We supply lifting equipment to contractors who build and repair power lines and huts in steep country without roads. They need a battery-powered eight-rotor cargo drone that a small crew can bring by truck, unfold and fly.

1. Volume: 100 aircraft a year.
2. It carries 100 kg under its middle. Our hooks, winches and load boxes bolt up to a flat face with four M8 screws on a rectangle of 54 x 24 mm. Under that face we need room for a load 450 mm high and 500 mm wide while the aircraft stands on the ground.
3. Ready to fly, with batteries and without load, it weighs 115 kg.
4. It stays in the air for 18 minutes with the full load. The batteries are lithium, 66.6 V nominal, to suit the crews' chargers, and loaded hover draws no more than 29 kW.
5. The failure of one motor must not bring the aircraft down.
6. The turning rotors stay within a circle of 5.1 m, the size of our smallest landing pads. The aircraft is never taller than 1.4 m.
7. The crew folds it by hand, without tools, to fit a truck bed 2.1 m square.
8. One person changes the batteries without tools and lifts no more than 15 kg at a time.
9. The motors have no power while batteries are being handled, and the ground crew can cut their power by radio.
10. It works in rain and in wind of up to 12 m/s.
11. The maker is a machining and sheet-metal shop that also does some plastics work. It can't make parts in carbon composite, so any such part has to be bought in.

**Design reasoning**

**Design decisions**

1. **What eight rotors must lift.** My sum of the pieces is about 122 kg, and cables add about 6, so I size for 228 kg at take-off instead of 215. Hover then takes 228 x 9.81 / 8 = 280 N a rotor. If one motor stops, the other seven can still balance lift, tilt and yaw, with about 395 N on each of the four most loaded. I plan for 520 N at 2,400 rpm, 1.86 times hover.

2. **Large discs in a small circle.** Hover power falls as disc area grows, so the propellers are 1,370 mm across. Ideal power is 280^1.5 / √(2 x 1.225 x 1.474) = 2.47 kW a rotor, or 19.7 kW in all.
   - Rotors stacked in pairs on four arms would save four hinges. But each pair shares one disc's air, so for the same power the discs must be up to 1.41 times as wide, 1,937 mm. At the same tip speed each motor then needs 1.41 times the torque, 24 N m in hover, and so a heavier motor.
   - Eight discs side by side, with 100 mm between tips, need a circle of 5.21 m.
   - I put the axes 1,615 mm from the centre and 1,236 mm apart. The discs overlap by 134 mm, so every second pod hangs upside down, which sets the blade planes 274 mm apart. The pods are alike; only the blades are handed.

3. **Motors without gears.** I expect 17 N m in hover at 1,760 rpm and 32 N m at full thrust. A bought outer-rotor motor gives 20 N m rated and 35 N m peak. A reducer would allow a smaller motor but add eight sets of wearing gears. At 45 rpm per volt the motor runs to 2,997 rpm unloaded. At 2,400 it needs 2,400 / 45 = 53.3 V, which leaves 13.3 V for losses and for the packs' fall in voltage; I have yet to check that against the winding's resistance and nearly empty packs.
   - Wind puts a reversing moment on the propeller, which I estimate at 50 N m. Over bearings 41.5 mm apart it makes 1.2 kN.
   - The lower bearing locates the shaft, and the upper floats under a wave spring.
   - Each folding blade turns on a 10 mm shoulder screw held in the hub below and a plate above, so the screw is in double shear.

4. **Arms and hub.** Full thrust bends an arm with 520 x (1,615 - 292) = 688 N m where it enters the hub. In a 50 x 2 mm tube (section modulus 3,480 mm³) that is 198 MPa. I buy carbon tube at 1.55 g/cm³; aluminium of the same size weighs about 1.8 times as much. The hub is two 2.5 mm plates of 7075 aluminium, 75 mm apart, with a socket for each arm between them. An octagon of 20 mm tubes ties the arms together 730 mm out.

5. **Folding down, with the pin underneath.** Folded up from a pin on top, the pods would reach nearly 2 m. Folded down from a pin 1,021 mm above the ground, a pod ends about 140 mm clear of it.
   - The 8 mm pin lies 38.5 mm under the tube's axis, so lift presses the joint faces together. The latch holds only the drooping arm: 38 N m, or 470 N at its roller, and perhaps three times that in a hard landing. With the pin on top it would hold lift instead, about 4.6 kN.
   - The latch roller stops 3 degrees past centre, and a sprung catch in the lever hooks under a keeper on the outer half. An eccentric pin sets the grip.
   - On the road the hanging arms would swing, so each aircraft needs a 6 m strap with a cam buckle, which isn't in the model yet. It goes round the eight tubes just above the pods, under the outer blades. Pulled tight by hand, it draws the arms against the hinges' stops. It stays on the truck in flight.

6. **Batteries that one person can lift.** Four packs of 66.6 V and 33 Ah hold 8.79 kWh and weigh 12.5 kg each. Three packs for the same energy would weigh 16.7 kg, over the limit. They slide on T-runners onto floating plugs, two from each end of a cage under the hub. Each door hangs on two studs and closes with two captive thumb screws.

7. **Power, cables and stopping.** Hover draws 29,000 / 66.6 = 435 A, or 109 A a pack through plugs rated at 180 A.
   - Two copper rings in the hub share it out at 54 A an arm, behind 125 A fuses.
   - Each arm holds two 16 mm² wires and a signal lead, gripped at both ends by rubber clamps. They have 50 mm of slack for the 40 mm that the fold draws.
   - A pack's power poles are dead until its enable pin is high. The arming switch raises that pin. A radio stop drops it without passing through the flight controller.
   - Fully loaded, the packs are empty after about 18 minutes, and the aircraft would then fall. So the flight controller reckons the charge left from the packs' voltage and current. It warns the pilot, then lands while they can still carry the full load down.

8. **From hook to hub.** The load face is on a tee under a crossbar, 528 mm above the ground. Taken as simply supported, the bar sees 981 x 672 / 4 = 165 N m, or 88 MPa in carbon tube of 30 x 4 mm. A post also ties the tee to the cage floor. The load goes through side bars into four legs, which run past the cage to the hub. The legs splay 16.5 degrees to a track of 984 mm.

**Making, at 100 aircraft a year**

- Hub plates and cage floor: laser-cut 7075, which needs no tooling.
- Arm sockets, pod clamps and hinge halves: sawn from aluminium profiles, then machined. At 800 to 1,600 a year, a profile saves much milling.
- Tees, brackets, collars and motor decks: milled 6061. Forks, carriers and rotor caps: turned, then milled.
- Pod covers: moulded in glass-filled nylon, since 800 a year carry a mould. The single hub cover is thermoformed ASA and drafted 4 degrees.
- Cage walls, doors and roof: routed phenolic laminate with tabs.
- Bought: carbon tubes, blades, motors, bearings, controllers, packs and radios. A glass scrim keeps the carbon off the aluminium.

**Assembly and service**

1. Build the cage on its floor, with cargo plate, post, tee and crossbar.
2. Slide on both leg frames and bolt them.
3. Build the arms with hinges and latches, screw them to the lower hub plate, and set the plate on the legs.
4. Connect the bus, then close the hub with its upper plate.
5. Fit the octagon and struts, then the pods, alternately up and down.
6. Fit avionics and cover, and test without blades.
7. Fit the propellers, each balanced as a unit. Four screws release one for service.
8. Slide in the packs with the switch off, then hang the doors and screw them shut.

**Check against the brief**

| Need | Verdict |
|---|---|
| 100 a year | Suits the processes above; not costed |
| 100 kg load | Thrust met on paper: 280 N of 520 N a rotor. Strength not shown: the tubes' maker must give the stress allowed at clamps and holes, to set against 198 MPa in the arms and 88 MPa in the crossbar; flight to be tested |
| Load face and room | Met: four M8 on 54 x 24 mm, 528 mm high, over 600 mm between the legs |
| 115 kg | Missed: about 122 kg, and 128 kg with cables |
| 29 kW in hover | To be tested: rotor, motor and controller must together reach 68 % |
| 18 minutes | Missed: 8.79 kWh / 29 kW = 18.2 minutes to empty, and the flight controller must land it before that; true time to be tested |
| One motor out | Thrust met, 395 N of 520 N, but at 24 N m, over the motor's rated 20, so it must land soon, and the motor's maker must say how long it can give that; control to be tested |
| 5.1 m circle | Met: 4.60 m |
| 1.4 m height | Met: 1.22 m in flight trim, 1.24 m with latch levers up |
| 2.1 m folded | Met: about 1.9 m as the arms hang, folded with hand levers and no tools; the strap for the road is still to be added |
| Battery change | Met: 12.5 kg, no tools |
| Dead motors, radio stop | Radio stop provided; to be tested. Dead motors still open: they depend on the crew turning the arming switch off |
| Rain, 12 m/s | To be tested; the controllers are sealed and the motor decks drain |

Mass is the main weakness. If take-off were held to 215 kg, the load would fall to about 87 kg. Hover would then draw 29 x (215 / 228)^1.5 = 26.6 kW, and the packs would last 19.8 minutes. Motor torque comes next: 32 N m of 35 holds only if the blades are as efficient as I expect. The torque must be measured before release; if it is over 35, the aircraft needs a stronger motor.

**To do next; the model that follows has none of this yet**

1. Find by test the charge at which the flight controller must warn the pilot, and the charge at which it must start to land with the full load. No release until both are set.
2. Ask the buyer, before release: may the aircraft weigh 128 kg? I see no cheap way to shed 13 kg; the packs alone weigh 50 kg, and smaller ones shorten the flight. And should it carry 100 kg for less than 18 minutes, or 87 kg for 18, if tests show that the 1.8 minutes left are enough to land?
3. Add a contact at each battery door that drops the packs' enable pins when the door is opened, and add the road strap.

design.py (build123d, millimetres) builds the pieces and their assembly, and ends with product, the parts list, where each made piece names the folder of its shop programs. Its other words: bodies: what moves as one, the first standing still; joins: how the copies of a body hold; joints: a tree, each at 0 in the pose drawn; stops: copies that meet at the end of a range; springs: their two ends; cables: drawn only; order: each copy with the way it comes from, and how far; show: about six seconds of the product at work; carries: the load of its use; yearly: how many are made in a year; spec: the ratings, loads, sizes and flows of such a product; drives: what moves each axis; tools: tool points with their payload; balances: it walks, flies, swims or balances; tolerances: datums, sizes and fits that matter, by piece. Part 1 of 4:

FILE: design.py
"""Heavy-lift cargo octocopter: eight folding arms, four rotors above them and four below."""

from functools import cache
from math import acos, asin, atan2, cos, degrees, hypot, pi, radians, sin, sqrt, tan

from build123d import *


# ---- Layout
WHEELBASE = 3230
ARM_Z = 1060  # plane of the arms above the ground
ARM_COUNT = 8
ARM_PITCH = 360 / ARM_COUNT
ARM_ANGLES = [ARM_PITCH * (k + 0.5) for k in range(ARM_COUNT)]
GAP_ANGLES = [ARM_PITCH * k for k in range(ARM_COUNT)]  # midway between the arms
PROP_ANGLES = (-65, -15, 15, -35, -74, -35, 23, 58)
ARM_D, ARM_WALL = 50, 2
FRAME_D, FRAME_WALL, CROSSBAR_WALL = 30, 2, 4
BRACE_D, BRACE_WALL = 20, 1.5
CARBON_DENSITY = 1.55  # g/cm3, of roll-wrapped tube
GLUE, TUBE_GAP = 0.1, 0.2  # bond gaps on the diameter: between turned faces, and on sanded tube
CLAMP_BORE = ARM_D + 0.15
LEAD_IN = 0.5
EDGE_BREAK, OPENING_RIM = 0.4, 45  # chamfer on the hub plates and the cage floor, round the outline and each opening with a longer rim

# ---- Threads and rivets
PITCH = {3: 0.5, 4: 0.7, 5: 0.8, 6: 1, 8: 1.25}
CORE = {3: 2.5, 4: 3.3, 5: 4.2, 6: 5, 8: 6.8}
CLEAR = {3: 3.4, 4: 4.5, 5: 5.5, 6: 6.6, 8: 9}
RUN_OUT = 2  # pitches of core hole under a blind thread
RIVET_HOLE = 4.1
BLIND_RIVET_D = 4  # body diameter
BLIND_RIVET_GRIP = 5.75  # stack that it is drawn set in
LONG_RIVET_GRIP = BLIND_RIVET_GRIP + CROSSBAR_WALL - FRAME_WALL
BLIND_RIVET_HEAD = 8.4  # head diameter
BLIND_RIVET_RIM = 0.59  # thickness of the head's rim, over the sheet
BLIND_RIVET_CROWN = 1.7  # height of the head over the sheet
BLIND_RIVET_SINK = 0.0  # depth of the 120 degree countersink, 0 for a dome head
BLIND_RIVET_BULB = 5.8  # diameter of the set blind end
BLIND_RIVET_MANDREL = 2.45  # mandrel diameter

# ---- Hub
HUB_R, HUB_T, HUB_GAP = 300, 2.5, 75
DECK = HUB_GAP / 2 + HUB_T  # top of the hub over the arm plane
HUB_OPENING_R = 82
SOCKET_RADII = (155, 285)  # the two walls of an arm's socket, the inner one
SOCKET_W, SOCKET_T, SOCKET_SCREW_Y, SOCKET_SCREW_HOLE = 88, 14, 35, 6.2
SOCKET_WEB_Y, SOCKET_WEB, SOCKET_BLEND, SOCKET_THREAD = 26.5, 2.5, 3, 11
SOCKET_INNER_T, SOCKET_BOSS_D, SOCKET_SKIN = 10, 12, 4  # the inner wall, the bosses for the screws, and the face that shuts the hub's rim
WEB_PORT, WEB_PORT_D, WEB_THREAD = (238, 33), 9, 12  # the inner ring of screws on the deck, two to an arm
PEG_D, PEG_L = 5, 16  # keeps the arm from turning
TUBE_START = 140
FILLER_R, FILLER_WALL, FILLER_PORT_R, FILLER_PORT_D, FILLER_THREAD = 294, 2, 287, 10, 14
LEAD_SLOT_R, LEAD_SLOT_L, LEAD_SLOT_W, GROMMET_WALL = 168, 47, 19, 1.5  # ways for the battery leads
MEMBRANE_T = 1
ARM_WIRES = ((8.5, -5.2, -12), (8.5, 5.2, -12), (4, -11, -4))  # plus and minus of 16 mm2, and signal: diameter and place in the tube
WIRE_CLAMP_RADII, WIRE_CLAMP_T, WIRE_CLAMP_GRIP, WIRE_SLIT = (TUBE_START + 2, WHEELBASE / 2 - 85), 5, 0.4, 1
SWITCH_AT, SWITCH_HOLE = (0, 255), 6.4  # arming switch under the tail
FUSE_AT, FUSE_BUSH, FUSE_L = (172, 0), 12, 36  # the payload's fuse under the cover

# ---- Cover
COVER_H, COVER_WALL, COVER_DRAFT, COVER_EDGE = 73, 2.1, 4, 4.6
COVER_R, COVER_FLAT, COVER_TOP = 208, 194, 150  # round skirt, its four flats, the top's apothem
COVER_SLOPE = 45
FLANGE_R, COVER_SCREW_R = 228, 218
GASKET_T, GASKET_GAP, GASKET_INNER_R, GASKET_STOP_D = 3, 2, 205, 8  # the stops let the foam be squeezed by a third
PRESS_NUT_HOLE = 5.4

# ---- Arm hinge: x along the arm from the joint face, z from the tube's axis
HINGE_R = 825
SLEEVE_R, SLEEVE_L, SLEEVE_LAND = 28.5, 80, 29
THROAT_D, TUBE_STOP = 44, 8
KEEL_W, KEEL_Z, RIDGE_W, RIDGE_Z = 30, -51, 14, 59  # ribs under and over the sleeve
PIN_Z, PIN_D, KNUCKLE_R, KNUCKLE_ROOT = -38.5, 8, 9, 26
BUSH_D, BUSH_L, BUSH_FLANGE, BUSH_WALL = 10, 7.5, 15, 1
EAR_W = 14
FORK_GAP = EAR_W + 2 * BUSH_WALL + 0.2
FOLD = 100
HEEL_X = (PIN_Z - KEEL_Z) * tan(radians(FOLD / 2))  # the heels of the two halves meet flat at the end of the fold
HEEL_LAND, EAR_ROOM, EAR_ROOM_R = 3.5, 10.8, 3.2  # the fixed ears turn in front of the moving heel
LINER_BORE, LINER_FLANGE, LINER_ROUND, LINER_GRIP = 36, (49.5, 1.5), 3.5, 0.1  # lines the throat for the wires; the tube's end traps its flange
THROAT_L = TUBE_STOP - LINER_FLANGE[1]
PINCH_X, PINCH_Z, PINCH_LUG_Z, PINCH_LUG_X = 71, -35, -42, 62
SLIT_W, SLIT_SAW_D, SLIT_END = 2, 63, (62, -53)
HINGE_RIVET_X = 48
BLEND = 5.5  # root radius of the lugs

# ---- Latch
LEVER_PIVOT, LEVER_PIN_D, LEVER_LUG_R = (-9, 50), 6, 9
ROLLER_AT, ROLLER_D = (21, 42), 12
ROLLER_PIN_D, ROLLER_JOURNALS, ROLLER_THROW, ROLLER_THREAD, ROLLER_KEY = 7, (8, 5), 0.4, 8, 4  # an eccentric pin sets the latch's grip
ROLLER_PIN_AT = (ROLLER_AT[0], ROLLER_AT[1] + ROLLER_THROW)
TOOTH_R, PAST_CENTRE, LATCH_NIP = 15, 3, 0.045  # the tooth's back, and how far its crown springs the latch
LEVER_DISC, LEVER_DISC_FREE, LEVER_DISC_H = (12.5, 6.2, 0.5), 0.85, 0.65  # a disc spring on each side of the lug holds the lever where it is left
DISC_POCKET_D, DISC_POCKET, DISC_LAND, DISC_RAMP = 12.7, 0.4, 10, 3  # each is laid in a pocket of the lug, and a ramped land in the lever squeezes it
DISC_SEAT_Y = RIDGE_W / 2 - DISC_POCKET
TOOTH_Z = 56
LEVER_Z, LEVER_T, LEVER_REAR, LEVER_TIP, LEVER_W, LEVER_TIP_W = 61, 4, -17, 118, 46, 36
CHEEK_W, CHANNEL_W, LEVER_RIB = 28, RIDGE_W + 1.6, 3
LATCH_W = CHANNEL_W - 0.6  # roller and catch
CATCH_PIVOT, CATCH_PIN_D = (84, 55), 4
KEEPER_X, KEEPER_Z, KEEPER_T = 85, 33.3, 5
HOOK_TIP, HOOK_Z, TRIGGER_TIP, TRIGGER_Z = 81.2, 33, 114, 53.5
SPRING_X, SPRING_D, SPRING_WIRE, SPRING_FREE, SPRING_SEAT_D, SPRING_SEAT = 104, 6, 0.6, 14, 6.5, 2
SPRING_L = LEVER_Z - TRIGGER_Z + 2 * SPRING_SEAT
PIN_PLAY, PIN_GRIP, ROLLER_PLAY = 0.05, 0.02, 0.1
_heel = (LEVER_REAR - LEVER_PIVOT[0], LEVER_Z - LEVER_PIVOT[1])
LEVER_OPEN = degrees(atan2(_heel[1], -_heel[0]) + acos(LEVER_LUG_R / hypot(*_heel)))  # the lever's heel meets its lug
_tip = (TRIGGER_TIP - CATCH_PIVOT[0], TRIGGER_Z - CATCH_PIVOT[1])
CATCH_OPEN = degrees(asin((LEVER_Z - CATCH_PIVOT[1]) / hypot(*_tip)) - atan2(_tip[1], _tip[0]))  # the trigger meets the lever

# ---- Ring of braces, struts and antenna collars
RING_R, COLLAR_R, COLLAR_W, COLLAR_EAR_Y = 730, 29.5, 24, 44
COLLAR_LUG_W, COLLAR_LUG_Z, COLLAR_SCREW_Z = 18, -42, -36
TONGUE_T, TONGUE_END, TONGUE_PLAY = 8, 8, 0.2
FORK_D, FORK_TIP, FORK_SLOT, FORK_SHOULDER, FORK_PLUG, FORK_FLAT, FORK_BORE = 24, 7, 13, 20, 25, 10, 12
_half = radians(ARM_PITCH / 2)
RING_SIDE = 2 * (RING_R * sin(_half) - COLLAR_EAR_Y * cos(_half))
RING_APOTHEM = RING_R * cos(_half) + COLLAR_EAR_Y * sin(_half)
STRUT_COLLAR_R, STRUT_COLLAR_W, STRUT_COLLAR_EAR, STRUT_TEE_EAR = 14, 24, 24, 30
ANTENNA_R, ANTENNA_COLLAR_W, ANTENNA_PAD_W, ANTENNA_PAD_Z = 398, 20, 20, 38
ANTENNA_ARMS, STUD_L = (3, 4, 7), 9

# ---- Pod: origin where the motor's axis meets the tube's, z toward the propeller
POD_REAR, POD_TUBE_END = -118, -45
POD_PAD_W, POD_LUG_W, POD_LUG_Z, POD_KEEL_Z, POD_LUG_END = 60, 24, -50, -41, -94
POD_PINCH = ((-106, -38), (-60, -35))
POD_RIVET_X = -105
DECK_Z, DECK_T, DECK_R, DECK_CENTRE, DECK_TAIL_W, DECK_BEVEL = 33, 14, 80, 10, 96, 6
DECK_TOP = DECK_Z + DECK_T
DECK_RIM, DECK_FLOOR, DECK_RIB, DECK_BOSS_R, DECK_HOLE_D = 6, 2.5, 11, 32, 30
DECK_SCREWS = [(x, y) for x in (-108, -58) for y in (-22, 22)]
DECK_COUNTERBORE, M5_COUNTERBORE = (11, 6.5), (9.5, 5.5)
DECK_THREAD, POD_PAD_THREAD, TAIL_POCKET = 9, 10, (32, 46)
DECK_CHANNEL = (-112, -34, 27)  # between the rows of the clamp's screws: its ends and width
FLANK_POCKET = ((-76, 31), (-54, 31), (-54, 55), (-76, 48))  # beside the clamp, under the cover
ESC_SCREWS = [(x, y) for x in (-31, 31) for y in (-31, 31)]
POD_COVER_SCREWS = [(x, y) for x in (-46, 46) for y in (-46, 46)]
PHASE_X, PHASE_PITCH, PHASE_LEAD_D, PHASE_BOW = 57, 7, 6, 6.5  # the motor's leads bow out, which gives their plug its stroke
PHASE_HOLE_X, PHASE_HOLE_D = 53, 38  # passes the motor's plug on its leads
DRAINS, PILOT_RELIEF = ((0, -55), (0, 55), (-42, 0), (-60, -37), (-60, 37)), 0.2
POD_ROWS = ((DECK_Z, DECK_CENTRE, DECK_R, -92, 49), (-8, 10, 77, -91, 46), (-46, 33, 38, -88, 33))  # z, nose centre, nose radius, tail, half its width
POD_WALL, POD_WELL_D, POD_WELL_WALL = 2.5, 9, 1.8
POD_FLOOR_BLEND, POD_WELL_BLEND = 1.5, 0.6  # inside the cover: round its floor, and at the roots and seats of the screw wells
POD_VENT_D, POD_VENT_X, POD_VENT_ROWS = 3.5, (-78, -69, -60), (0.3, 0.65)
FIN_CENTRE, FIN_L, FIN_W, FIN_H, FIN_BASE, FIN_COUNT = 10, 96, 44, 8, 4, 7
ESC_REAR, ESC_FRONT, ESC_W, ESC_FLANGE, ESC_FLANGE_T, ESC_BOTTOM = -20, 46, 52, 38, 4, -42.5
ARM_PLUG, ARM_PLUG_Z, PHASE_PLUG, PHASE_PLUG_Z, ESC_SOCKET = (24, 29, 17), -9, (18, 26, 18), -5, 8  # plugs in the controller's two ends
LAMP_REAR, LAMP_FRONT, LAMP_W, LAMP_H, LAMP_FOOT = -124, -78, 90, 32, 4
LAMP_SCREWS, LAMP_LEAD = ((-98, -30), (-98, 30)), (-83, 37)
LAMP_PLUG, LAMP_PLUG_NOSE, LAMP_SOCKET = (6.5, 12), (4.5, 5), (10, ESC_W / 2, 8)  # diameters and lengths; its place in the controller's side
LAMP_HOLE_D, LEAD_BUSH_BORE, LEAD_BUSH_FLANGE = 8, 3, (10, 1)  # the hole passes the lamp's plug, and a slit bush then lines it
PLUG_GRIP = 0.05  # a plug's nose is this much wider than its socket

# ---- Motor
BELL_D, BELL_Z, BELL_WALL, CAP_Z, CAP_TOP, CAP_BEVEL = 148, 50, 2, 100, 108, 3
CAP_SPIGOT, CAP_RECESS_D, CAP_RECESS_Z, CAP_BOSS_D, CAP_BOSS_Z = 4, 138, 104, 58, 114
CAP_HUB_D, CAP_HUB_Z = 36, 98  # a hub under the cap lengthens the shaft's seat, which carries the propeller's moment
VENT_R, VENT_D, VENT_COUNT = 52, 8, 12
STATOR_D, STATOR_BORE, STATOR_Z, STATOR_H, TEETH, MAGNETS, AIR_GAP = 138, 96, 64, 25, 36, 42, 0.5
BEARING_BORE, BEARING_D, BEARING_W = 17, 35, 10  # 6003, which locates the shaft
TOP_BEARING_D, TOP_BEARING_W, SPACER_L = 30, 7, 33  # 6903, which floats
BEARING_RACE, TOP_BEARING_RACE = (22.8, 4.76), (21.2, 3.5)  # diameters of the inner ring and of a ball
WAVE_D, WAVE_BORE, WAVE_T, WAVE_FREE, WAVE_H = 29.6, 25, 0.5, 2.8, 1.6  # fitted, the wave spring preloads both bearings with 80 N
PILOT_D, PILOT_H, CARRIER_NECK_D, CARRIER_NOSE_D, CARRIER_LIP = 42, 4, 64, 36, 2
BEARING_Z = DECK_TOP - PILOT_H
TOP_BEARING_Z = BEARING_Z + BEARING_W + SPACER_L
BEARING_TOP = TOP_BEARING_Z + TOP_BEARING_W
CARRIER_SCREWS = [(x, y) for x in (-18.5, 18.5) for y in (-18.5, 18.5)]
WINDOW_RADII, WINDOW_Z, SPOKE_W, CARRIER_THREAD, WINDING = (19, 45), 61, 7, 13, 6
NECK_CORE_R, NECK_LOBE_W = 22, 12  # the neck is cut back between its four screws
BEARING_SEAT_D, TOP_SEAT_D, JOURNAL_D = BEARING_D - 0.02, TOP_BEARING_D + 0.01, BEARING_BORE + 0.005  # N7, H7 and k5
SHAFT_SPACER_D = 21
SHAFT_SEAT_D, SHAFT_GRIP, SHAFT_HEAD_D, SHAFT_HEAD_H, SHAFT_THREAD = 22, 0.07, 26, 4, 14
SHAFT_END, END_WASHER_T = BEARING_Z + 0.5, 4  # the shaft stops short, so that its screw clamps both inner rings

# ---- Propeller
PROP_D, BLADE_PIVOT, BLADE_BOLT_D = 1370, 38, 10
PROP_HUB_T, PROP_END_R, PROP_PLATE_T, DRIVER_D = 12, 17, 5, 10
PROP_SCREWS = [(x, y) for x in (-15, 15) for y in (-15, 15)]
STOP_RIB, PLATE_EARS = (12, 44), (22, 46, 8)  # the plate is screwed to the hub's rib, so that the two make a rigid fork for each blade
RIB_SCREWS, RIB_THREAD, RIB_SPIGOT_D, RIB_SPIGOT_H, RIB_SPIGOT_PLAY = [(0, -15), (0, 15)], 13, 10, 4, 0.03
BLADE_PAD, BOLT_SEAT = 3, 5  # a bolt's shoulder is let into a bored seat, and its thread bears no side load
DISC, DISC_FREE, DISC_H, DISCS = (20, 10.2, 0.8), 1.35, 1, 4  # four in series press a blade with 660 N, squeezed by 1.4 of their 2.2
EYE_R, EYE_T, EYE_L, WASHER_T, WASHER_D = 17, 14, 40, 1, 30
PROP_HUB_TOP = CAP_BOSS_Z + PROP_HUB_T
BLADE_PAD_TOP = PROP_HUB_TOP + BLADE_PAD
BOLT_SEAT_Z = BLADE_PAD_TOP - BOLT_SEAT
BLADE_Z = BLADE_PAD_TOP + WASHER_T + EYE_T / 2
DISC_Z = BLADE_Z + EYE_T / 2 + WASHER_T
PROP_PLATE_Z = DISC_Z + DISCS * DISC_H
BLADE_BOLT_L = PROP_PLATE_Z + PROP_PLATE_T - BOLT_SEAT_Z
BLADE_ROWS = (  # from the pivot: leading edge, trailing edge, pitch angle, thickness, rise
    (24, 14, -14, 0, 13, -4.5), (42, 16, -16, 3, 13, -4.5), (62, 23, -30, 13, 12.5, -4), (85, 32, -52, 21, 12, -3),
    (112, 37, -62, 23.5, 11.5, -1), (170, 38, -59, 22.5, 10.5, 3), (260, 36, -50, 19, 9, 8), (360, 32, -42, 15.5, 7.5, 13),
    (460, 27, -35, 13, 6.2, 16.5), (550, 21, -30, 11.5, 5, 17), (610, 14, -28, 10.5, 3.8, 12), (PROP_D / 2 - BLADE_PIVOT, 3, -28, 10, 2.6, 4))
# A rotor hovers the full load with 280 N at 1760 rpm and 17 N m, and gives 520 N at 2400 rpm and 32 N m.
AIRFOIL = ((0.06, 0.5, 0.65), (0.16, 0.77, 0.93), (0.32, 0.9, 1), (0.55, 0.77, 0.79), (0.8, 0.41, 0.41))  # along the chord: height of the back, thickness
BLADE_EDGE = 1.2
_corner = (BLADE_PIVOT - STOP_RIB[0] / 2, STOP_RIB[1] / 2)
BLADE_SWING = 180 - degrees(atan2(_corner[1], _corner[0]) + asin(EYE_R / hypot(*_corner)))  # the root meets the hub's rib

# ---- Landing frame
TRACK, SKID_L, SLEEVE_D, SKID_SLEEVE_L, SPLAY = 984, 1000, 42, 322, 16.5
SKID_Z = SLEEVE_D / 2
LEG_Y = 150
CROSSBAR_Z = 548
TEE_R, TEE_L, TEE_BOSS_R, TEE_FLOOR, TEE_H, TEE_RIVET = 18.5, 44, 18, 17.5, 58, 42
TEE_LUG, TEE_LUG_HALF, TEE_LUG_BLEND, TEE_SHOULDER = 29, 8, 8.2, 21.5  # on a leg or side bar the run is slit, and pinches its tube
TEE_PINCH = [(24.5, s * 12) for s in (1, -1)]
BRACKET_SLIT = 22  # lets the cross bolt close the sleeve on the leg
BRACKET_R, BRACKET_FLANGE, BRACKET_L, BRACKET_SCREW_Y, BRACKET_LOBE_R, BRACKET_BOLT, BRACKET_THREAD = 19, 16, 50, 26, 10, 35, 10.5
CARGO_W, CARGO_T, CARGO_SOCKET, CARGO_SCREW_R = 72, 12, 24, 38  # joins the post to the cage's floor
CARGO_FACE, CARGO_FLANGE, CARGO_FLANGE_T, CARGO_HOLE = 20, 72, 14, (27, 12)  # a flat face under the crossbar, with four M8 for a hook or winch

# ---- Battery cage
FLOOR_Z, FLOOR_T, CAGE_H, ROOF_T, WALL_T = 657, 4, 289, 3, 2
FLOOR_TOP = FLOOR_Z + FLOOR_T
ROOF_Z = FLOOR_TOP + CAGE_H
CAGE_X, BAY_X, CAGE_MARGIN = 236, 146, 7  # outsides of the side walls and of the partitions
CAGE_Y = 205
TAB_L, TAB_PLAY, RELIEF_D, SIDE_TAB_Y, DOOR_TAB_X = 20, 0.3, 3.2, 45, 70
SLOT_L, SLOT_W, SLOT_ROWS, DOOR_SLOT_X, WING_SLOT_X = 34, 12, (56, 106, 156, 216), (35, 112), 195
SIDE_SLOT_Y = (0, 40, 80)
LEG_NOTCH_W, LEG_NOTCH_Z, LEG_SLOT_W, FLOOR_EAR_W, FLOOR_EAR_X = 80, 160, 33, 76, 318
NOTCH_ROUND = 2  # at the mouths of the floor's notches for the legs
BAR, BAR_THREAD, DOOR_SCREW_X, RAIL_SCREW_X, DOOR_GAP = 12, 15, 80, 110, 1
POST_X, POST_Y = CAGE_X - WALL_T - BAR / 2, CAGE_Y - WALL_T - BAR / 2
FOOT_SCREW_X, FOOT_SCREW_Z = (34, 100, 168), 22  # the row of screws along the foot of door and wings
DOOR_BAR, CLEAT_H, CLEAT_THREAD = (220, 14, 4), 32, 13
DOOR_HEAD, DOOR_LIFT, DOOR_STUD_X = (40, 28), 8, 60  # the bar's two uprights end in heads, whose keyholes drop over studs in the rail
STUD_SHOULDER, STUD_HEAD, STUD_THREAD, KEYHOLE_PLAY = (7, 6.2), (11, 2.7), 7, 0.5  # DIN 923 M5 x 6
DOOR_LEAN = 0.4  # the door is hung leaning out, clear of the packs, and its screws then squeeze the pads
RETAINER_D, RETAINER_HEAD, KNOB, CAPTIVE_NECK, CAPTIVE_THREAD = 8, (12, 5), (20, 4), (3.8, 12), 8  # a door screw stays in its retainer
INSERT_D, INSERT_L = 8, 8  # steel threads for the door screws
RAIL_Y, RAIL_Z = POST_Y - DOOR_BAR[2], CAGE_H - BAR / 2
FLOOR_WINDOWS = ((71, 130, 68, 116), (82, 0, 46, 104), (0, 128, 31, 112), (190, 0, 68, 184), (186, 148, 60, 52))  # middle and size, in each quarter
PACK, PACK_GAP, PACK_LEAD_IN = (141, 198, 271), 0.5, 4
PACK_X = PACK[0] / 2 + PACK_GAP
RUNNER, RUNNER_X, GROOVE_DEPTH, GROOVE_PLAY = (14, 10), 46, 6, 0.3  # each pack slides in on two T-runners, which hold it down
RUNNER_FLANGE, RUNNER_STEM, RUNNER_HOLLOW, RUNNER_SCREW_Y = 2.5, 9, (5, 6.5), (-180, -70, 70, 180)
SINK_D, PACK_STOP = 9.6, (7, 4)  # a runner's screws lie under its face; the head of the one in its middle stops the packs
RUNNER_SCREW_Z = FLOOR_TOP + RUNNER[1] - (SINK_D - 2.24 * 4) / 2  # ISO 10642 M4
PACK_Z = FLOOR_TOP + RUNNER[1] - GROOVE_DEPTH
GRIP_POCKET, GRIP_BAR = (62, 42, 120), (16, 14)  # the handle in a pack's face
PAD_T, PAD_L, PAD_W, PAD_X, PAD_Z = 6, 44, 20, (-112, -30, 30, 112), 248  # the shut door squeezes its pads by a quarter
ROOF_VENTS, ROOF_WINDOW = (62, 44, 3, 4), (44, 57)  # pitches and counts in each half; the window of a pair of plugs
PLUG_FLANGE, PLUG_BODY, PLUG_NOSE, PLUG_NOSE_Z, PLUG_TOWER = (84, 30, 10), (52, 30, 40), (40, 14, 16), -28, (40, 26, 22)  # a pack mates as it slides home
PLUG_SCREW, PLUG_THREAD, PLUG_R, POLE_PITCH = 33, 9, 170, 14
FLOAT_HOLE, FLOAT_SLEEVE_D, FLOAT_FLANGE = 12, 6, (15, 1)  # a plug hangs in two split rubber grommets, and follows its pack by 1.5 each way
PLUG_Z, FLOAT_L = ROOF_Z - GROMMET_WALL, ROOF_T + 2 * GROMMET_WALL
PAYLOAD_POLE_X = 5.5  # the signal pins lie between the poles
SENSE_PLUG, SENSE_NOSE, SENSE_Z = (9, 24, 16), 6, FLOOR_TOP + SLOT_ROWS[2]
ROOF_LEAD, ROOF_GROMMET_D = (185, -60), 8  # where the sense lead rises through the roof

# ---- Bus and avionics
PLUS_R, MINUS_R, BUS_W, BUS_T, PLUS_POST, MINUS_POST = 57, 92, 22, 6, 28, 16
BUS_TURN, LUG_AIM = {PLUS_R: 0, MINUS_R: 8}, {PLUS_R: 0, MINUS_R: -10}  # the minus screws stand beside the plus leads, where a driver reaches them
PACK_ANGLES, PAYLOAD_ANGLE, FEED_ANGLES, COAX_ANGLE = (45, 135, 225, 315), 0, (180, 270), 180
LEAD_SLOT_ANGLES = (PAYLOAD_ANGLE, *PACK_ANGLES, COAX_ANGLE)
LUG_T, LUG_REACH, LUG_D, PACK_LUG_D, SPUR_LUG_D, FEED_LUG_D = 2, 20.5, 8.2, 9.5, 5, 3.5
ARM_FUSE_H, FEED_FUSE_D, FEED_FUSE_REACH = 12, 9, 44
BOARD_R, BOARD_T, BOARD_POST, BOARD_SCREWS = 66, 1.6, 60, [(x, y) for x in (-26, 26) for y in (-26, 26)]
BOARD_Z, BOARD_HOLE, RADIO_SOCKET_R = BOARD_POST - HUB_GAP / 2, 3.2, 44
INLET_R, INLET_H, SIDE_SOCKET, PILOT_SOCKET, SIGNAL_SOCKET_X = 58, 16.5, 6.5, (12, -26), 4
MOUNT_H, MOUNT_THREAD, MOUNTS = 15, 6, [(x, y) for x in (-68, 68) for y in (-68, 68)]
TRAY_W, TRAY_T, TRAY_SLOT_Y = 156, 2, 52
TRAY_Z = DECK + MOUNT_H
PILOT_CASE, CASE_SCREW, CASE_THREAD = (90, 60, 24), 25, 8
RADIO_CASE, RADIO_R, RADIO_ANGLES = (40, 64, 20), 114, (0, 180, 270)
PACK_LEAD_D, THIN_LEAD_D, DATA_LEAD_D, COAX_D, FEED_LEAD_D = 10, 5, 4, 3, 2.4
PACK_LEADS = ((PACK_LEAD_D, PLUG_R + POLE_PITCH / 2, 0), (PACK_LEAD_D, PLUG_R - POLE_PITCH / 2, 0), (DATA_LEAD_D, 186, 0))  # through a grommet: diameter and place
PAYLOAD_LEADS = ((THIN_LEAD_D, FUSE_AT[0], 0), (THIN_LEAD_D, 164, 0), (COAX_D, 181, 4.5), (THIN_LEAD_D, 182, -3), (COAX_D, 154, -4.5), (COAX_D, 160, -5.5))
COAX_LEADS = ((COAX_D, 160, 4), (COAX_D, 168, 0), (COAX_D, 176, -4))
TIE_HEIGHTS, TIE_W, TIE_T, TIE_LOOP_X, TIE_LOOP_R = (800, 850), 4.8, 1.3, 17.5, 5.4

X, Y, Z = Vector(1, 0, 0), Vector(0, 1, 0), Vector(0, 0, 1)
UP, DOWN = (Align.CENTER, Align.CENTER, Align.MIN), (Align.CENTER, Align.CENTER, Align.MAX)
SIDES = (1, -1)


def polar(r, angle):
    return r * cos(radians(angle)), r * sin(radians(angle))


def leg_x(z):
    return TRACK / 2 - (z - SKID_Z) * tan(radians(SPLAY))


def up_leg(z):
    return (z - SKID_Z) / cos(radians(SPLAY))


BRACKET_HEIGHTS = (FLOOR_Z, ROOF_Z, ARM_Z - DECK)
STRUT_RUN = (RING_APOTHEM - leg_x(CROSSBAR_Z), ARM_Z - CROSSBAR_Z)
STRUT_ANGLE = degrees(atan2(STRUT_RUN[1], STRUT_RUN[0]))
STRUT_SPAN = hypot(*STRUT_RUN) - STRUT_TEE_EAR - STRUT_COLLAR_EAR
LUG_ANGLES = [*ARM_ANGLES, *PACK_ANGLES, PAYLOAD_ANGLE, *FEED_ANGLES]


def spread(points):
    """Points given in the first arm's frame, repeated on all eight arms."""
    return [tuple(Vector(x, y).rotate(Axis.Z, a))[:2] for a in ARM_ANGLES for x, y in points]


def quad(x, y):
    return [(sx * x, sy * y) for sx in SIDES for sy in SIDES]


def bracket_screws(z):
    return quad(leg_x(z), LEG_Y - BRACKET_SCREW_Y) + quad(leg_x(z), LEG_Y + BRACKET_SCREW_Y)


SOCKET_PORTS = [(r, s * SOCKET_SCREW_Y) for r in SOCKET_RADII for s in SIDES]
SOCKET_SCREWS = spread(SOCKET_PORTS)
SOCKET_MOUTHS = [((r + s * t / 2, 0, 0), s * X, t) for r, s, t in zip(SOCKET_RADII, (-1, 1), (SOCKET_INNER_T, SOCKET_T))]  # place, the way it opens, wall
WEB_PORTS = [(WEB_PORT[0], s * WEB_PORT[1]) for s in SIDES]
WEB_SCREWS = spread(WEB_PORTS)
FILLER_SCREWS = [polar(FILLER_PORT_R, a) for a in GAP_ANGLES]
COVER_SCREWS = [polar(COVER_SCREW_R, a) for a in ARM_ANGLES]
BUS_POSTS = {r: [polar(r, turn + ARM_PITCH / 4 + 90 * k) for k in range(4)] for r, turn in BUS_TURN.items()}
BUS_STUDS = {r: [polar(r, turn + a) for a in LUG_ANGLES] for r, turn in BUS_TURN.items()}
PLUG_SCREWS = [p for s in SIDES for p in quad(PACK_X + s * PLUG_SCREW, PACK_GAP + PLUG_FLANGE[1] / 2)]
RUNNER_XS = [side * PACK_X + s * RUNNER_X for side in SIDES for s in SIDES]
RUNNER_SCREWS = [(x, y) for x in RUNNER_XS for y in RUNNER_SCREW_Y]
DOOR_SCREWS, DOOR_STUDS = ([(s * x, RAIL_Z) for s in SIDES] for x in (DOOR_SCREW_X, DOOR_STUD_X))
CLEATS = quad(FOOT_SCREW_X[2], POST_Y)
RADIO_SCREWS = [tuple(Vector(RADIO_R, s * CASE_SCREW).rotate(Axis.Z, a))[:2] for a in RADIO_ANGLES for s in SIDES]
CARGO_SCREWS = [polar(CARGO_SCREW_R, 90 * k) for k in range(4)]
CASE_SCREWS = [(s * CASE_SCREW, 0) for s in SIDES]

# Round holes of the plates, by diameter
UPPER_PLATE_HOLES = {SOCKET_SCREW_HOLE: SOCKET_SCREWS, CLEAR[5]: FILLER_SCREWS + WEB_SCREWS, PRESS_NUT_HOLE: COVER_SCREWS, CLEAR[4]: MOUNTS, CLEAR[3]: RADIO_SCREWS,
                     FUSE_BUSH + 0.5: [FUSE_AT]}
LOWER_PLATE_HOLES = {SOCKET_SCREW_HOLE: SOCKET_SCREWS, CLEAR[5]: FILLER_SCREWS + bracket_screws(ARM_Z - DECK), SWITCH_HOLE: [SWITCH_AT],
                     CLEAR[4]: BUS_POSTS[PLUS_R] + BUS_POSTS[MINUS_R], CLEAR[3]: BOARD_SCREWS}
FLOOR_HOLES = {CLEAR[5]: bracket_screws(FLOOR_Z) + quad(POST_X, POST_Y) + CARGO_SCREWS + CLEATS, 4: RUNNER_SCREWS}
ROOF_HOLES = {CLEAR[5]: bracket_screws(ROOF_Z) + quad(POST_X, POST_Y) + quad(RAIL_SCREW_X, RAIL_Y), FLOAT_HOLE: PLUG_SCREWS, ROOF_GROMMET_D: [ROOF_LEAD]}
DOOR_HOLES = {RETAINER_D + TAB_PLAY: DOOR_SCREWS, CLEAR[4]: [(s * x, FOOT_SCREW_Z) for x in FOOT_SCREW_X[:2] for s in SIDES]}
WING_HOLES = {CLEAR[4]: [(FOOT_SCREW_X[2], FOOT_SCREW_Z)]}
TRAY_HOLES = {CLEAR[4]: MOUNTS, CLEAR[3]: CASE_SCREWS}


# ---------------------------------------------------------------- features that many pieces share
def facing(at, way):
    return Location(Plane(at, z_dir=way))


def holes(points, way, d, depth):
    """Holes that open toward way."""
    with Locations(*[facing(p, way) for p in points]):
        Cylinder(d / 2, depth, align=DOWN, mode=Mode.SUBTRACT)


def tapped(points, way, size, depth):
    holes(points, way, size, depth)
    holes(points, way, CORE[size], depth + RUN_OUT * PITCH[size])


def lead_in(at, way, d):
    with Locations(facing(at, way)):
        Cone(d / 2 - LEAD_IN, d / 2 + LEAD_IN, 2 * LEAD_IN, align=DOWN, mode=Mode.SUBTRACT)


def on(points, z):
    return [(x, y, z) for x, y in points]


def contour(*corners):
    """A polygon; a third number rounds that corner."""
    points = [c[:2] for c in corners]
    area = sum(a[0] * b[1] - b[0] * a[1] for a, b in zip(points, points[1:] + points[:1]))
    with BuildSketch() as shape:
        Polygon(*(points if area > 0 else points[::-1]), align=None)
        for x, y, radius in [c for c in corners if len(c) == 3]:
            fillet(shape.vertices().sort_by_distance((x, y, 0))[0], radius)
    return shape.sketch


def mirrored(*corners):
    """The corners of one half, with their images across x = 0."""
    return [*corners, *[(-c[0], *c[1:]) for c in reversed(corners) if c[0]]]


def round_roots(sketch, ring_r, radius):
    """Blends all that stands on a ring of ring_r into it."""
    corners = [v for v in sketch.vertices() if abs(hypot(v.X, v.Y) - ring_r) < 1e-4
               and sum(e.geom_type == GeomType.LINE and e.distance_to(v) < 1e-6 for e in sketch.edges()) == 1]
    fillet(corners, radius)


def turned(*profile):
    with BuildPart() as body:
        with BuildSketch(Plane.XZ):
            add(contour(*profile))
        revolve(axis=Axis.Z)
    return body.part


def tube(d, wall, length, cross_holes=()):
    """Stock tube along z. A cross hole is (z, the way it opens, diameter) and pierces one wall."""
    with BuildPart() as piece:
        with BuildSketch():
            Circle(d / 2)
            Circle(d / 2 - wall, mode=Mode.SUBTRACT)
        extrude(amount=length)
        for z, way, size in cross_holes:
            holes([Z * z + way * d / 2], way, size, d / 4)
    return piece.part


def hole_pattern(table):
    for d, points in table.items():
        with Locations(*points):
            Circle(d / 2, mode=Mode.SUBTRACT)


def break_edges(plate):
    """Chamfers a plate on both faces; the holes that heads and nuts cover stay square."""
    rims = [wire for face in plate.faces().filter_by(Plane.XY) for wire in face.wires() if wire.length > OPENING_RIM]
    chamfer([edge for rim in rims for edge in rim.edges()], EDGE_BREAK)


# ---------------------------------------------------------------- tubes: stock carbon tube, bought cut to length and cross-drilled
INNER_L = HINGE_R - TUBE_STOP - TUBE_START
OUTER_L = WHEELBASE / 2 + POD_TUBE_END - HINGE_R - TUBE_STOP
INNER_HOLES = [(SOCKET_RADII[0] - TUBE_START, X, PEG_D + 0.1), *[(HINGE_R - HINGE_RIVET_X - TUBE_START, s * Y, RIVET_HOLE) for s in SIDES]]
TUBES = {  # diameter, wall, length, cross holes
    "inner": (ARM_D, ARM_WALL, INNER_L, INNER_HOLES),
    "outer": (ARM_D, ARM_WALL, OUTER_L, [(z, s * Y, RIVET_HOLE) for z in (HINGE_RIVET_X - TUBE_STOP, OUTER_L + POD_RIVET_X - POD_TUBE_END) for s in SIDES]),
    "ring": (BRACE_D, BRACE_WALL, RING_SIDE - 2 * FORK_SHOULDER, []),
    "strut": (BRACE_D, BRACE_WALL, STRUT_SPAN - 2 * FORK_SHOULDER, []),
    "skid": (FRAME_D, FRAME_WALL, SKID_L, [(SKID_L / 2 + y, s * X, CLEAR[5]) for y in (-LEG_Y, LEG_Y) for s in SIDES]),
    "side bar": (FRAME_D, FRAME_WALL, 2 * (LEG_Y - TEE_FLOOR), [(LEG_Y - TEE_FLOOR + s * (LEG_Y - TEE_RIVET), X, RIVET_HOLE) for s in SIDES]),
    "crossbar": (FRAME_D, CROSSBAR_WALL, 2 * (leg_x(CROSSBAR_Z) - TEE_FLOOR),
                 [(leg_x(CROSSBAR_Z) - TEE_FLOOR + s * (leg_x(CROSSBAR_Z) - TEE_RIVET), X, RIVET_HOLE) for s in SIDES]
                 + [(leg_x(CROSSBAR_Z) - TEE_FLOOR, s * Y, CLEAR[5]) for s in SIDES]),
    "post": (FRAME_D, FRAME_WALL, FLOOR_Z - CARGO_T / 2 - CROSSBAR_Z - TEE_FLOOR, [(TEE_RIVET - TEE_FLOOR, X, RIVET_HOLE)]),
    "sleeve": (SLEEVE_D, (SLEEVE_D - FRAME_D) / 2, SKID_SLEEVE_L, []),
}
LEG_L = up_leg(ARM_Z - DECK) - TEE_FLOOR
LEG_HOLES = [(TEE_RIVET - TEE_FLOOR, X, RIVET_HOLE), *[(up_leg(z) - BRACKET_BOLT - TEE_FLOOR, s * Y, CLEAR[5]) for z in BRACKET_HEIGHTS for s in SIDES]]
LEVEL = Vector(sin(radians(SPLAY)), 0, cos(radians(SPLAY)))  # up, as a leg sees it


def make_inner_arm_tube():
    return tube(*TUBES["inner"])


def make_outer_arm_tube():
    return tube(*TUBES["outer"])


def make_ring_tube():
    return tube(*TUBES["ring"])


def make_strut_tube():
    return tube(*TUBES["strut"])


def make_skid_tube():
    return tube(*TUBES["skid"])


def make_side_bar():
    return tube(*TUBES["side bar"])


def make_crossbar():
    return tube(*TUBES["crossbar"])


def make_cargo_post():
    return tube(*TUBES["post"])


def make_skid_sleeve():
    return tube(*TUBES["sleeve"])


def cable_clamp_section():
    r = (ARM_D + WIRE_CLAMP_GRIP) / 2 - ARM_WALL
    with BuildSketch() as section:
        Circle(r)
        for d, y, z in ARM_WIRES:
            with Locations(Location((-z, y), degrees(atan2(y, -z)))):
                Circle(d / 2, mode=Mode.SUBTRACT)
                Rectangle(r, WIRE_SLIT, align=(Align.MIN, Align.CENTER), mode=Mode.SUBTRACT)
    return section.sketch


def make_cable_clamp():
    """Rubber plug that shuts an arm tube and grips its wires, which are laid in through its slits."""
    with BuildPart() as plug:
        extrude(cable_clamp_section(), amount=WIRE_CLAMP_T)
    return plug.part


def make_leg_tube():
    with BuildPart() as leg:
        add(tube(FRAME_D, FRAME_WALL, LEG_L + FRAME_D, LEG_HOLES))
        split(bisect_by=Plane((0, 0, LEG_L), z_dir=LEVEL), keep=Keep.BOTTOM)  # mitred to bear on the hub
    return leg.part


def make_upper_hub_plate():
    with BuildPart() as plate:
        with BuildSketch():
            Circle(HUB_R)
            Circle(HUB_OPENING_R, mode=Mode.SUBTRACT)
            hole_pattern(UPPER_PLATE_HOLES)
        extrude(amount=HUB_T)
        break_edges(plate)
    return plate.part


def make_lower_hub_plate():
    with BuildPart() as plate:
        with BuildSketch():
            Circle(HUB_R)
            with Locations(*[Location(polar(LEAD_SLOT_R, a), a) for a in LEAD_SLOT_ANGLES]):
                SlotOverall(LEAD_SLOT_L, LEAD_SLOT_W, mode=Mode.SUBTRACT)
            hole_pattern(LOWER_PLATE_HOLES)
        extrude(amount=HUB_T)
        break_edges(plate)
    return plate.part


def socket_section():
    """Two walls that hold the tube, two webs that carry the shear between them, and a cored boss for each pair of screws."""
    inner, outer = SOCKET_RADII
    with BuildSketch() as section:
        with Locations((inner, 0), (outer, 0)):
            Rectangle(SOCKET_INNER_T, 2 * SOCKET_SCREW_Y)
        with Locations((outer + SOCKET_T / 2, 0)):
            Rectangle(SOCKET_T, 2 * (SOCKET_WEB_Y + SOCKET_WEB), align=(Align.MAX, Align.CENTER))
            Rectangle(SOCKET_SKIN, SOCKET_W, align=(Align.MAX, Align.CENTER))
        with Locations(*[((inner + outer) / 2, s * (SOCKET_WEB_Y + SOCKET_WEB / 2)) for s in SIDES]):
            Rectangle(outer - inner, SOCKET_WEB)
        fillet(section.vertices().filter_by(lambda v: abs(v.Y) < SOCKET_SCREW_Y - 1), SOCKET_BLEND)
        with Locations(*SOCKET_PORTS):
            Circle(SOCKET_BOSS_D / 2)
            Circle(CORE[6] / 2, mode=Mode.SUBTRACT)
        with Locations(*[(x, (y + s * SOCKET_WEB_Y) / 2) for (x, y), s in zip(WEB_PORTS, SIDES)]):
            Rectangle(WEB_PORT_D, WEB_PORT[1] - SOCKET_WEB_Y)
        with Locations(*WEB_PORTS):
            Circle(WEB_PORT_D / 2)
            Circle(CORE[5] / 2, mode=Mode.SUBTRACT)
    return section.sketch

def make_arm_socket():
    with BuildPart() as socket:
        extrude(socket_section(), amount=HUB_GAP / 2, both=True)
        for at, opening, wall in SOCKET_MOUTHS:
            holes([at], opening, ARM_D + TUBE_GAP, wall + SOCKET_BLEND)
            lead_in(at, opening, ARM_D + TUBE_GAP)
        for s in SIDES:
            holes(on(SOCKET_PORTS, s * HUB_GAP / 2), s * Z, 6, SOCKET_THREAD)
        holes(on(WEB_PORTS, HUB_GAP / 2), Z, 5, WEB_THREAD)
        holes([(SOCKET_RADII[0], 0, -HUB_GAP / 2)], -Z, PEG_D - PIN_GRIP, HUB_GAP / 2)
    return socket.part


def filler_section():
    with BuildSketch() as section:
        Circle(FILLER_R)
        Circle(FILLER_R - FILLER_WALL, mode=Mode.SUBTRACT)
        apex = (SOCKET_W / 2 + 0.5) / sin(_half)  # the ends lie along the sockets
        add(contour((apex, 0), (HUB_R, (apex - HUB_R) * tan(_half)), (HUB_R, (HUB_R - apex) * tan(_half))), mode=Mode.INTERSECT)
        with Locations((FILLER_PORT_R, 0)):
            Circle(FILLER_PORT_D / 2)
            Rectangle(FILLER_R - FILLER_PORT_R - FILLER_WALL / 2, FILLER_PORT_D / 2, align=(Align.MIN, Align.CENTER))
            Circle(CORE[5] / 2, mode=Mode.SUBTRACT)
    return section.sketch


def make_rim_filler():
    with BuildPart() as filler:
        extrude(filler_section(), amount=HUB_GAP)
        holes([(FILLER_PORT_R, 0, HUB_GAP)], Z, 5, FILLER_THREAD)
        holes([(FILLER_PORT_R, 0, 0)], -Z, 5, FILLER_THREAD)
    return filler.part


def cover_form(inset):
    """The cover's crown, so far inside its skin: a round skirt with four flats under eight facets."""
    height, lean = COVER_H - inset, tan(radians(COVER_DRAFT))
    slope = radians(COVER_SLOPE)
    with BuildPart() as form:
        Cone(COVER_R - inset, COVER_R - inset - height * lean, height, align=UP, rotation=(0, 0, 90))
        with BuildSketch():
            Rectangle(2 * (COVER_FLAT - inset), 2 * (COVER_FLAT - inset))
        extrude(amount=height, taper=COVER_DRAFT, mode=Mode.INTERSECT)
        for z in (0, COVER_H):
            with BuildSketch(Plane.XY.offset(z)):
                RegularPolygon(COVER_TOP + (COVER_H - z) / tan(slope) - inset / sin(slope), ARM_COUNT, major_radius=False, rotation=ARM_PITCH / 2)
        loft(ruled=True, mode=Mode.INTERSECT)
        fillet(form.edges().filter_by(lambda e: e.center().Z > 1), COVER_EDGE - inset)
    return form.part


def make_cover():
    with BuildPart() as cover:
        add(cover_form(0))
        Cylinder(FLANGE_R, COVER_WALL, align=UP)
        add(cover_form(COVER_WALL), mode=Mode.SUBTRACT)
        holes(on(COVER_SCREWS, COVER_WALL), Z, CLEAR[4], COVER_WALL)
    return cover.part


def make_cover_gasket():
    with BuildPart() as gasket:
        with BuildSketch():
            Circle(FLANGE_R)
            Circle(GASKET_INNER_R, mode=Mode.SUBTRACT)
            hole_pattern({GASKET_STOP_D + 0.5: COVER_SCREWS})
        extrude(amount=GASKET_T)
    return gasket.part


# ---------------------------------------------------------------- arm hinge and latch
def hinge_section():
    """The solid extruded profile from which both hinge halves are cut."""
    with BuildSketch() as section:
        Circle(SLEEVE_R)
        Rectangle(KEEL_W, -KEEL_Z, align=(Align.CENTER, Align.MAX))
        Rectangle(RIDGE_W, RIDGE_Z, align=(Align.CENTER, Align.MIN))
    return section.sketch


def keel_outline(s):
    """Side view of the sleeve with its pinch lug, heel and knuckle; s is the way in which the sleeve runs."""
    crown, shoulder = PIN_Z + KNUCKLE_R, KNUCKLE_R * tan(radians(15))
    x, z = polar(KNUCKLE_R, FOLD / 2 - 90)
    with BuildSketch() as view:
        add(contour((0, SLEEVE_LAND), (s * SLEEVE_L, SLEEVE_LAND), (s * SLEEVE_L, PINCH_LUG_Z, 3), (s * PINCH_LUG_X, PINCH_LUG_Z, 3),
                    (s * (PINCH_LUG_X - 2), -SLEEVE_LAND, BLEND), (s * KNUCKLE_ROOT, -SLEEVE_LAND, BLEND), (s * (HEEL_X + HEEL_LAND), KEEL_Z, 2),
                    (s * HEEL_X, KEEL_Z), (0, PIN_Z), (-s * KNUCKLE_R / 2, PIN_Z + KNUCKLE_R * cos(radians(30))), (-s * shoulder, crown), (0, crown)))
        with Locations((0, PIN_Z)):
            Circle(KNUCKLE_R)
        fillet(view.vertices().sort_by_distance((s * x, PIN_Z + z, 0))[0], BLEND)
    return view.sketch


def hinge_socket(s):
    """Throat, tube socket, pinch slit and rivet holes of a hinge half."""
    holes([(0, 0, 0)], -s * X, THROAT_D, THROAT_L)
    holes([(s * SLEEVE_L, 0, 0)], s * X, CLAMP_BORE, SLEEVE_L - THROAT_L)
    lead_in((s * SLEEVE_L, 0, 0), s * X, CLAMP_BORE)
    lead_in((0, 0, 0), -s * X, THROAT_D)
    with BuildSketch(Plane.XZ) as slit:
        with Locations((s * (SLIT_END[0] + SLEEVE_L / 2), SLIT_END[1])):
            SlotCenterToCenter(SLEEVE_L, SLIT_SAW_D)
    extrude(slit.sketch, amount=SLIT_W / 2, both=True, mode=Mode.SUBTRACT)
    holes([(s * PINCH_X, KEEL_W / 2, PINCH_Z)], Y, CLEAR[5], KEEL_W / 2)
    holes([(s * PINCH_X, 0, PINCH_Z)], Y, 5, KEEL_W / 2)
    holes([(s * HINGE_RIVET_X, SLEEVE_R, 0)], Y, RIVET_HOLE, 2 * SLEEVE_R)


def make_fixed_hinge():
    px, pz = LEVER_PIVOT
    with BuildPart() as half:
        with BuildSketch(Plane.YZ.offset(KNUCKLE_R)):
            add(hinge_section())
        extrude(amount=-SLEEVE_L - KNUCKLE_R)
        with BuildSketch(Plane.XZ):
            add(keel_outline(-1))
            add(contour((0, 0), (0, pz), (px - LEVER_LUG_R, pz), (px - LEVER_LUG_R, SLEEVE_LAND, BLEND), (-SLEEVE_L / 2, SLEEVE_LAND), (-SLEEVE_L / 2, 0)))
            with Locations(LEVER_PIVOT):
                Circle(LEVER_LUG_R)
        extrude(amount=SLEEVE_R + 1, both=True, mode=Mode.INTERSECT)
        with Locations((0, 0, -SLEEVE_LAND)):
            Box(2 * KNUCKLE_ROOT + 2 * BLEND, FORK_GAP, KEEL_W, align=DOWN, mode=Mode.SUBTRACT)
        hinge_socket(-1)
        holes([(0, KEEL_W / 2, PIN_Z)], Y, PIN_D, KEEL_W)
        holes([(px, RIDGE_W / 2, pz)], Y, LEVER_PIN_D + PIN_PLAY, RIDGE_W)
        for s in SIDES:
            holes([(px, s * RIDGE_W / 2, pz)], s * Y, DISC_POCKET_D, DISC_POCKET)
    return half.part


def tooth_outline():
    """The tooth that the latch roller climbs. Its back draws the joint shut by 0.9 in the lever's last 20 degrees, and the roller comes to rest past its crown."""
    pivot, reach = Vector(LEVER_PIVOT), Vector(ROLLER_AT) - Vector(LEVER_PIVOT)
    centre = pivot + reach.normalized().rotate(Axis.Z, PAST_CENTRE) * (reach.length - ROLLER_D / 2 - TOOTH_R + LATCH_NIP)
    normal = (pivot + reach - centre).normalized()
    touch, roller = centre + normal * TOOTH_R, centre + normal * (TOOTH_R + ROLLER_D / 2)
    seat, top = roller.Y - ROLLER_D / 2, TOOTH_Z - 3
    crest = Vector(centre.X + sqrt(TOOTH_R ** 2 - (top - centre.Y) ** 2), top)
    with BuildSketch() as tooth:
        with BuildLine():
            Polyline((roller.X, seat), (roller.X, 0), (0, 0), (0, TOOTH_Z), (crest.X - 5, TOOTH_Z), crest)
            RadiusArc(crest, touch, TOOTH_R)
            RadiusArc(touch, (roller.X, seat), -ROLLER_D / 2)
        make_face()
        add(contour((roller.X, 0), (roller.X, seat), (roller.X + 5, seat), (roller.X + 12, SLEEVE_LAND, BLEND), (SLEEVE_L / 2, SLEEVE_LAND), (SLEEVE_L / 2, 0)))
    return tooth.sketch


def make_moving_hinge():
    top = KEEPER_Z + KEEPER_T
    with BuildPart() as half:
        with BuildSketch(Plane.YZ.offset(-KNUCKLE_R)):
            add(hinge_section())
        extrude(amount=KEEPER_X + KNUCKLE_R)
        with BuildSketch(Plane.XZ):
            add(keel_outline(1))
            add(tooth_outline())
            add(contour((PINCH_LUG_X - 6, 0), (PINCH_LUG_X - 6, SLEEVE_LAND), (PINCH_LUG_X, SLEEVE_LAND, BLEND), (PINCH_X, top), (KEEPER_X - 3, top),
                        (KEEPER_X, top - 3), (KEEPER_X, KEEPER_Z), (SLEEVE_L, KEEPER_Z), (SLEEVE_L, 0)))  # keeper for the catch
        extrude(amount=SLEEVE_R + 1, both=True, mode=Mode.INTERSECT)
        with BuildSketch(Plane.XY.offset(-SLEEVE_LAND)):
            with Locations(*[(EAR_ROOM - KEEL_W / 2, s * (EAR_W + KEEL_W) / 2) for s in SIDES]):
                RectangleRounded(KEEL_W, KEEL_W, EAR_ROOM_R)
        extrude(amount=-KEEL_W, mode=Mode.SUBTRACT)
        hinge_socket(1)
        holes([(0, EAR_W / 2, PIN_Z)], Y, BUSH_D, EAR_W)
    return half.part


LEVER_HOLES = ((LEVER_PIVOT, LEVER_PIN_D - PIN_GRIP, CHEEK_W), (CATCH_PIVOT, CATCH_PIN_D - PIN_GRIP, CHEEK_W),
               (ROLLER_PIN_AT, ROLLER_JOURNALS[1], CHEEK_W), (ROLLER_PIN_AT, ROLLER_JOURNALS[0], CHEEK_W / 2))  # place, diameter, depth


def make_latch_lever():
    (px, pz), (rx, rz), (cx, cz) = LEVER_PIVOT, ROLLER_AT, CATCH_PIVOT
    rib = LEVER_Z - LEVER_RIB
    with BuildPart() as lever:
        with BuildSketch(Plane.XY.offset(LEVER_Z)):
            add(contour((LEVER_REAR, -LEVER_W / 2, 4), (rx + 10, -LEVER_W / 2), (LEVER_TIP, -LEVER_TIP_W / 2, 6),
                        (LEVER_TIP, LEVER_TIP_W / 2, 6), (rx + 10, LEVER_W / 2), (LEVER_REAR, LEVER_W / 2, 4)))
        extrude(amount=LEVER_T)
        with BuildSketch(Plane.XZ):
            add(contour((LEVER_REAR, LEVER_Z), (LEVER_REAR, pz - 7, 6), (rx + 8, rz - 10, 7), (rx + 8, rib, 4.5), (cx - 9, rib, 4.5), (cx - 5, cz - 6, 3),
                        (cx + 5, cz - 6, 3), (cx + 9, rib, 4.5), (LEVER_TIP, rib), (LEVER_TIP, LEVER_Z)))
        extrude(amount=LEVER_W / 2, both=True, mode=Mode.ADD)
        with Locations(*[(0, s * (CHEEK_W + LEVER_W) / 2, LEVER_Z) for s in SIDES]):
            Box(4 * LEVER_TIP, LEVER_W, LEVER_Z, align=DOWN, mode=Mode.SUBTRACT)
        with BuildSketch(Plane.XY.offset(LEVER_Z)):
            wall, land = CHANNEL_W / 2, DISC_SEAT_Y + LEVER_DISC_H
            with Locations((px, 0)):
                add(contour(*whole([(2 * LEVER_TIP, wall), (DISC_LAND / 2 + DISC_RAMP, wall), (DISC_LAND / 2, land)])))
        extrude(amount=-LEVER_Z, mode=Mode.SUBTRACT)
        with BuildSketch(Plane.XY.offset(LEVER_Z)):
            add(lever.faces().sort_by(Axis.Z)[-1].moved(Pos(0, 0, -LEVER_Z - LEVER_T)))
        extrude(amount=LEVER_Z, both=True, mode=Mode.INTERSECT)
        for (x, z), d, depth in LEVER_HOLES:
            holes([(x, CHEEK_W / 2, z)], Y, d, depth)
        holes([(SPRING_X, 0, LEVER_Z)], -Z, SPRING_SEAT_D, SPRING_SEAT)
    return lever.part


def make_latch_catch():
    cx, cz = CATCH_PIVOT
    leg, under = KEEPER_X + 2.5, TRIGGER_Z - 6
    with BuildPart() as catch:
        with BuildSketch(Plane.XZ):
            add(contour((cx - 10, LEVER_Z), (cx - 10, cz + 1, 2), (cx - 4, under, 3), (leg, under - 3, 2.2), (leg, HOOK_Z, 2.2), (HOOK_TIP, HOOK_Z), (HOOK_TIP, HOOK_Z - 1),
                        (HOOK_TIP + 5, HOOK_Z - 5), (leg + 4, HOOK_Z - 5, 2), (leg + 9, under, 3), (TRIGGER_TIP, under, 3), (TRIGGER_TIP, TRIGGER_Z),
                        (cx + 8, TRIGGER_Z, 2.2), (cx + 3, LEVER_Z - 1.2, 2), (cx - 6, LEVER_Z - 0.6)))
        extrude(amount=LATCH_W / 2, both=True)
        holes([(cx, LATCH_W / 2, cz)], Y, CATCH_PIN_D + PIN_PLAY, LATCH_W)
        holes([(SPRING_X, 0, TRIGGER_Z)], Z, SPRING_SEAT_D, SPRING_SEAT)
    return catch.part


def make_latch_roller():
    bore, r, end = (ROLLER_PIN_D + ROLLER_PLAY) / 2, ROLLER_D / 2, LATCH_W / 2
    return turned((bore, -end), (r, -end), (r, end - LEAD_IN), (r - LEAD_IN, end), (bore, end))


ROLLER_PIN_TIP = -CHEEK_W / 2 - ROLLER_THREAD
HEAD_R, STEM_R = ((d - 0.03) / 2 for d in ROLLER_JOURNALS)


def make_roller_pin():
    """Two journals with the roller's seat off centre between them. It is turned by its socket until the lever snaps shut; its nut then clamps it to one cheek."""
    with BuildPart() as pin:
        add(turned((0, ROLLER_PIN_TIP), (STEM_R - LEAD_IN, ROLLER_PIN_TIP), (STEM_R, ROLLER_PIN_TIP + LEAD_IN), (STEM_R, CHANNEL_W / 2),
                   (HEAD_R, CHANNEL_W / 2), (HEAD_R, CHEEK_W / 2), (0, CHEEK_W / 2)))
        with Locations((ROLLER_THROW, 0)):
            Cylinder(ROLLER_PIN_D / 2, CHANNEL_W)
        socket_recess(CHEEK_W / 2, ROLLER_KEY, ROLLER_KEY)
        add(turned((0, CHEEK_W / 2), (ROLLER_KEY / 2, CHEEK_W / 2), (ROLLER_KEY / 2, CHEEK_W / 2 - ROLLER_KEY - 1), (0, CHEEK_W / 2 - 1.3 * ROLLER_KEY - 1)), mode=Mode.SUBTRACT)
    return pin.part


def make_catch_spring():
    return tube(SPRING_D, SPRING_WIRE, SPRING_L)


# ---------------------------------------------------------------- braces
def collar_section(ear, lugs):
    """A ring for the arm tube, with an ear, given as (length, thickness), on each side, and one lug or two."""
    with BuildSketch() as section:
        Circle(COLLAR_R)
        Rectangle(2 * ear[0], ear[1])
        Rectangle(COLLAR_LUG_W, -lugs * COLLAR_LUG_Z, align=(Align.CENTER, Align.MAX if lugs == 1 else Align.CENTER))
        round_roots(section.sketch_local, COLLAR_R, 4.2)
        Circle(CLAMP_BORE / 2, mode=Mode.SUBTRACT)
    return section.sketch


def make_brace_collar():
    """One half; the other is the same piece upside down, and each takes the other's screw."""
    with BuildPart() as half:
        with BuildSketch(Plane.YZ):
            add(collar_section((COLLAR_EAR_Y + TONGUE_END, TONGUE_T), 2))
        extrude(amount=COLLAR_W / 2, both=True)
        split(bisect_by=Plane((0, SLIT_W / 2, 0), z_dir=Y))
        holes([(0, COLLAR_LUG_W / 2, COLLAR_SCREW_Z)], Y, CLEAR[4], COLLAR_LUG_W / 2)
        holes([(0, COLLAR_LUG_W / 2, -COLLAR_SCREW_Z)], Y, 4, COLLAR_LUG_W / 2)
        holes([(0, COLLAR_EAR_Y, TONGUE_T / 2)], Z, CLEAR[5], TONGUE_T)
    return half.part


def make_antenna_collar():
    with BuildPart() as piece:
        with BuildSketch(Plane.YZ):
            add(collar_section((ANTENNA_PAD_Z, ANTENNA_PAD_W), 1))
        extrude(amount=ANTENNA_COLLAR_W / 2, both=True)
        Box(ANTENNA_COLLAR_W, SLIT_W, -COLLAR_LUG_Z, align=DOWN, mode=Mode.SUBTRACT)
        holes([(0, COLLAR_LUG_W / 2, COLLAR_SCREW_Z)], Y, CLEAR[4], COLLAR_LUG_W / 2)
        holes([(0, 0, COLLAR_SCREW_Z)], Y, 4, COLLAR_LUG_W / 2)
        holes([(0, ANTENNA_PAD_Z, 0)], Y, 8, 2 * ANTENNA_PAD_Z)
    return piece.part
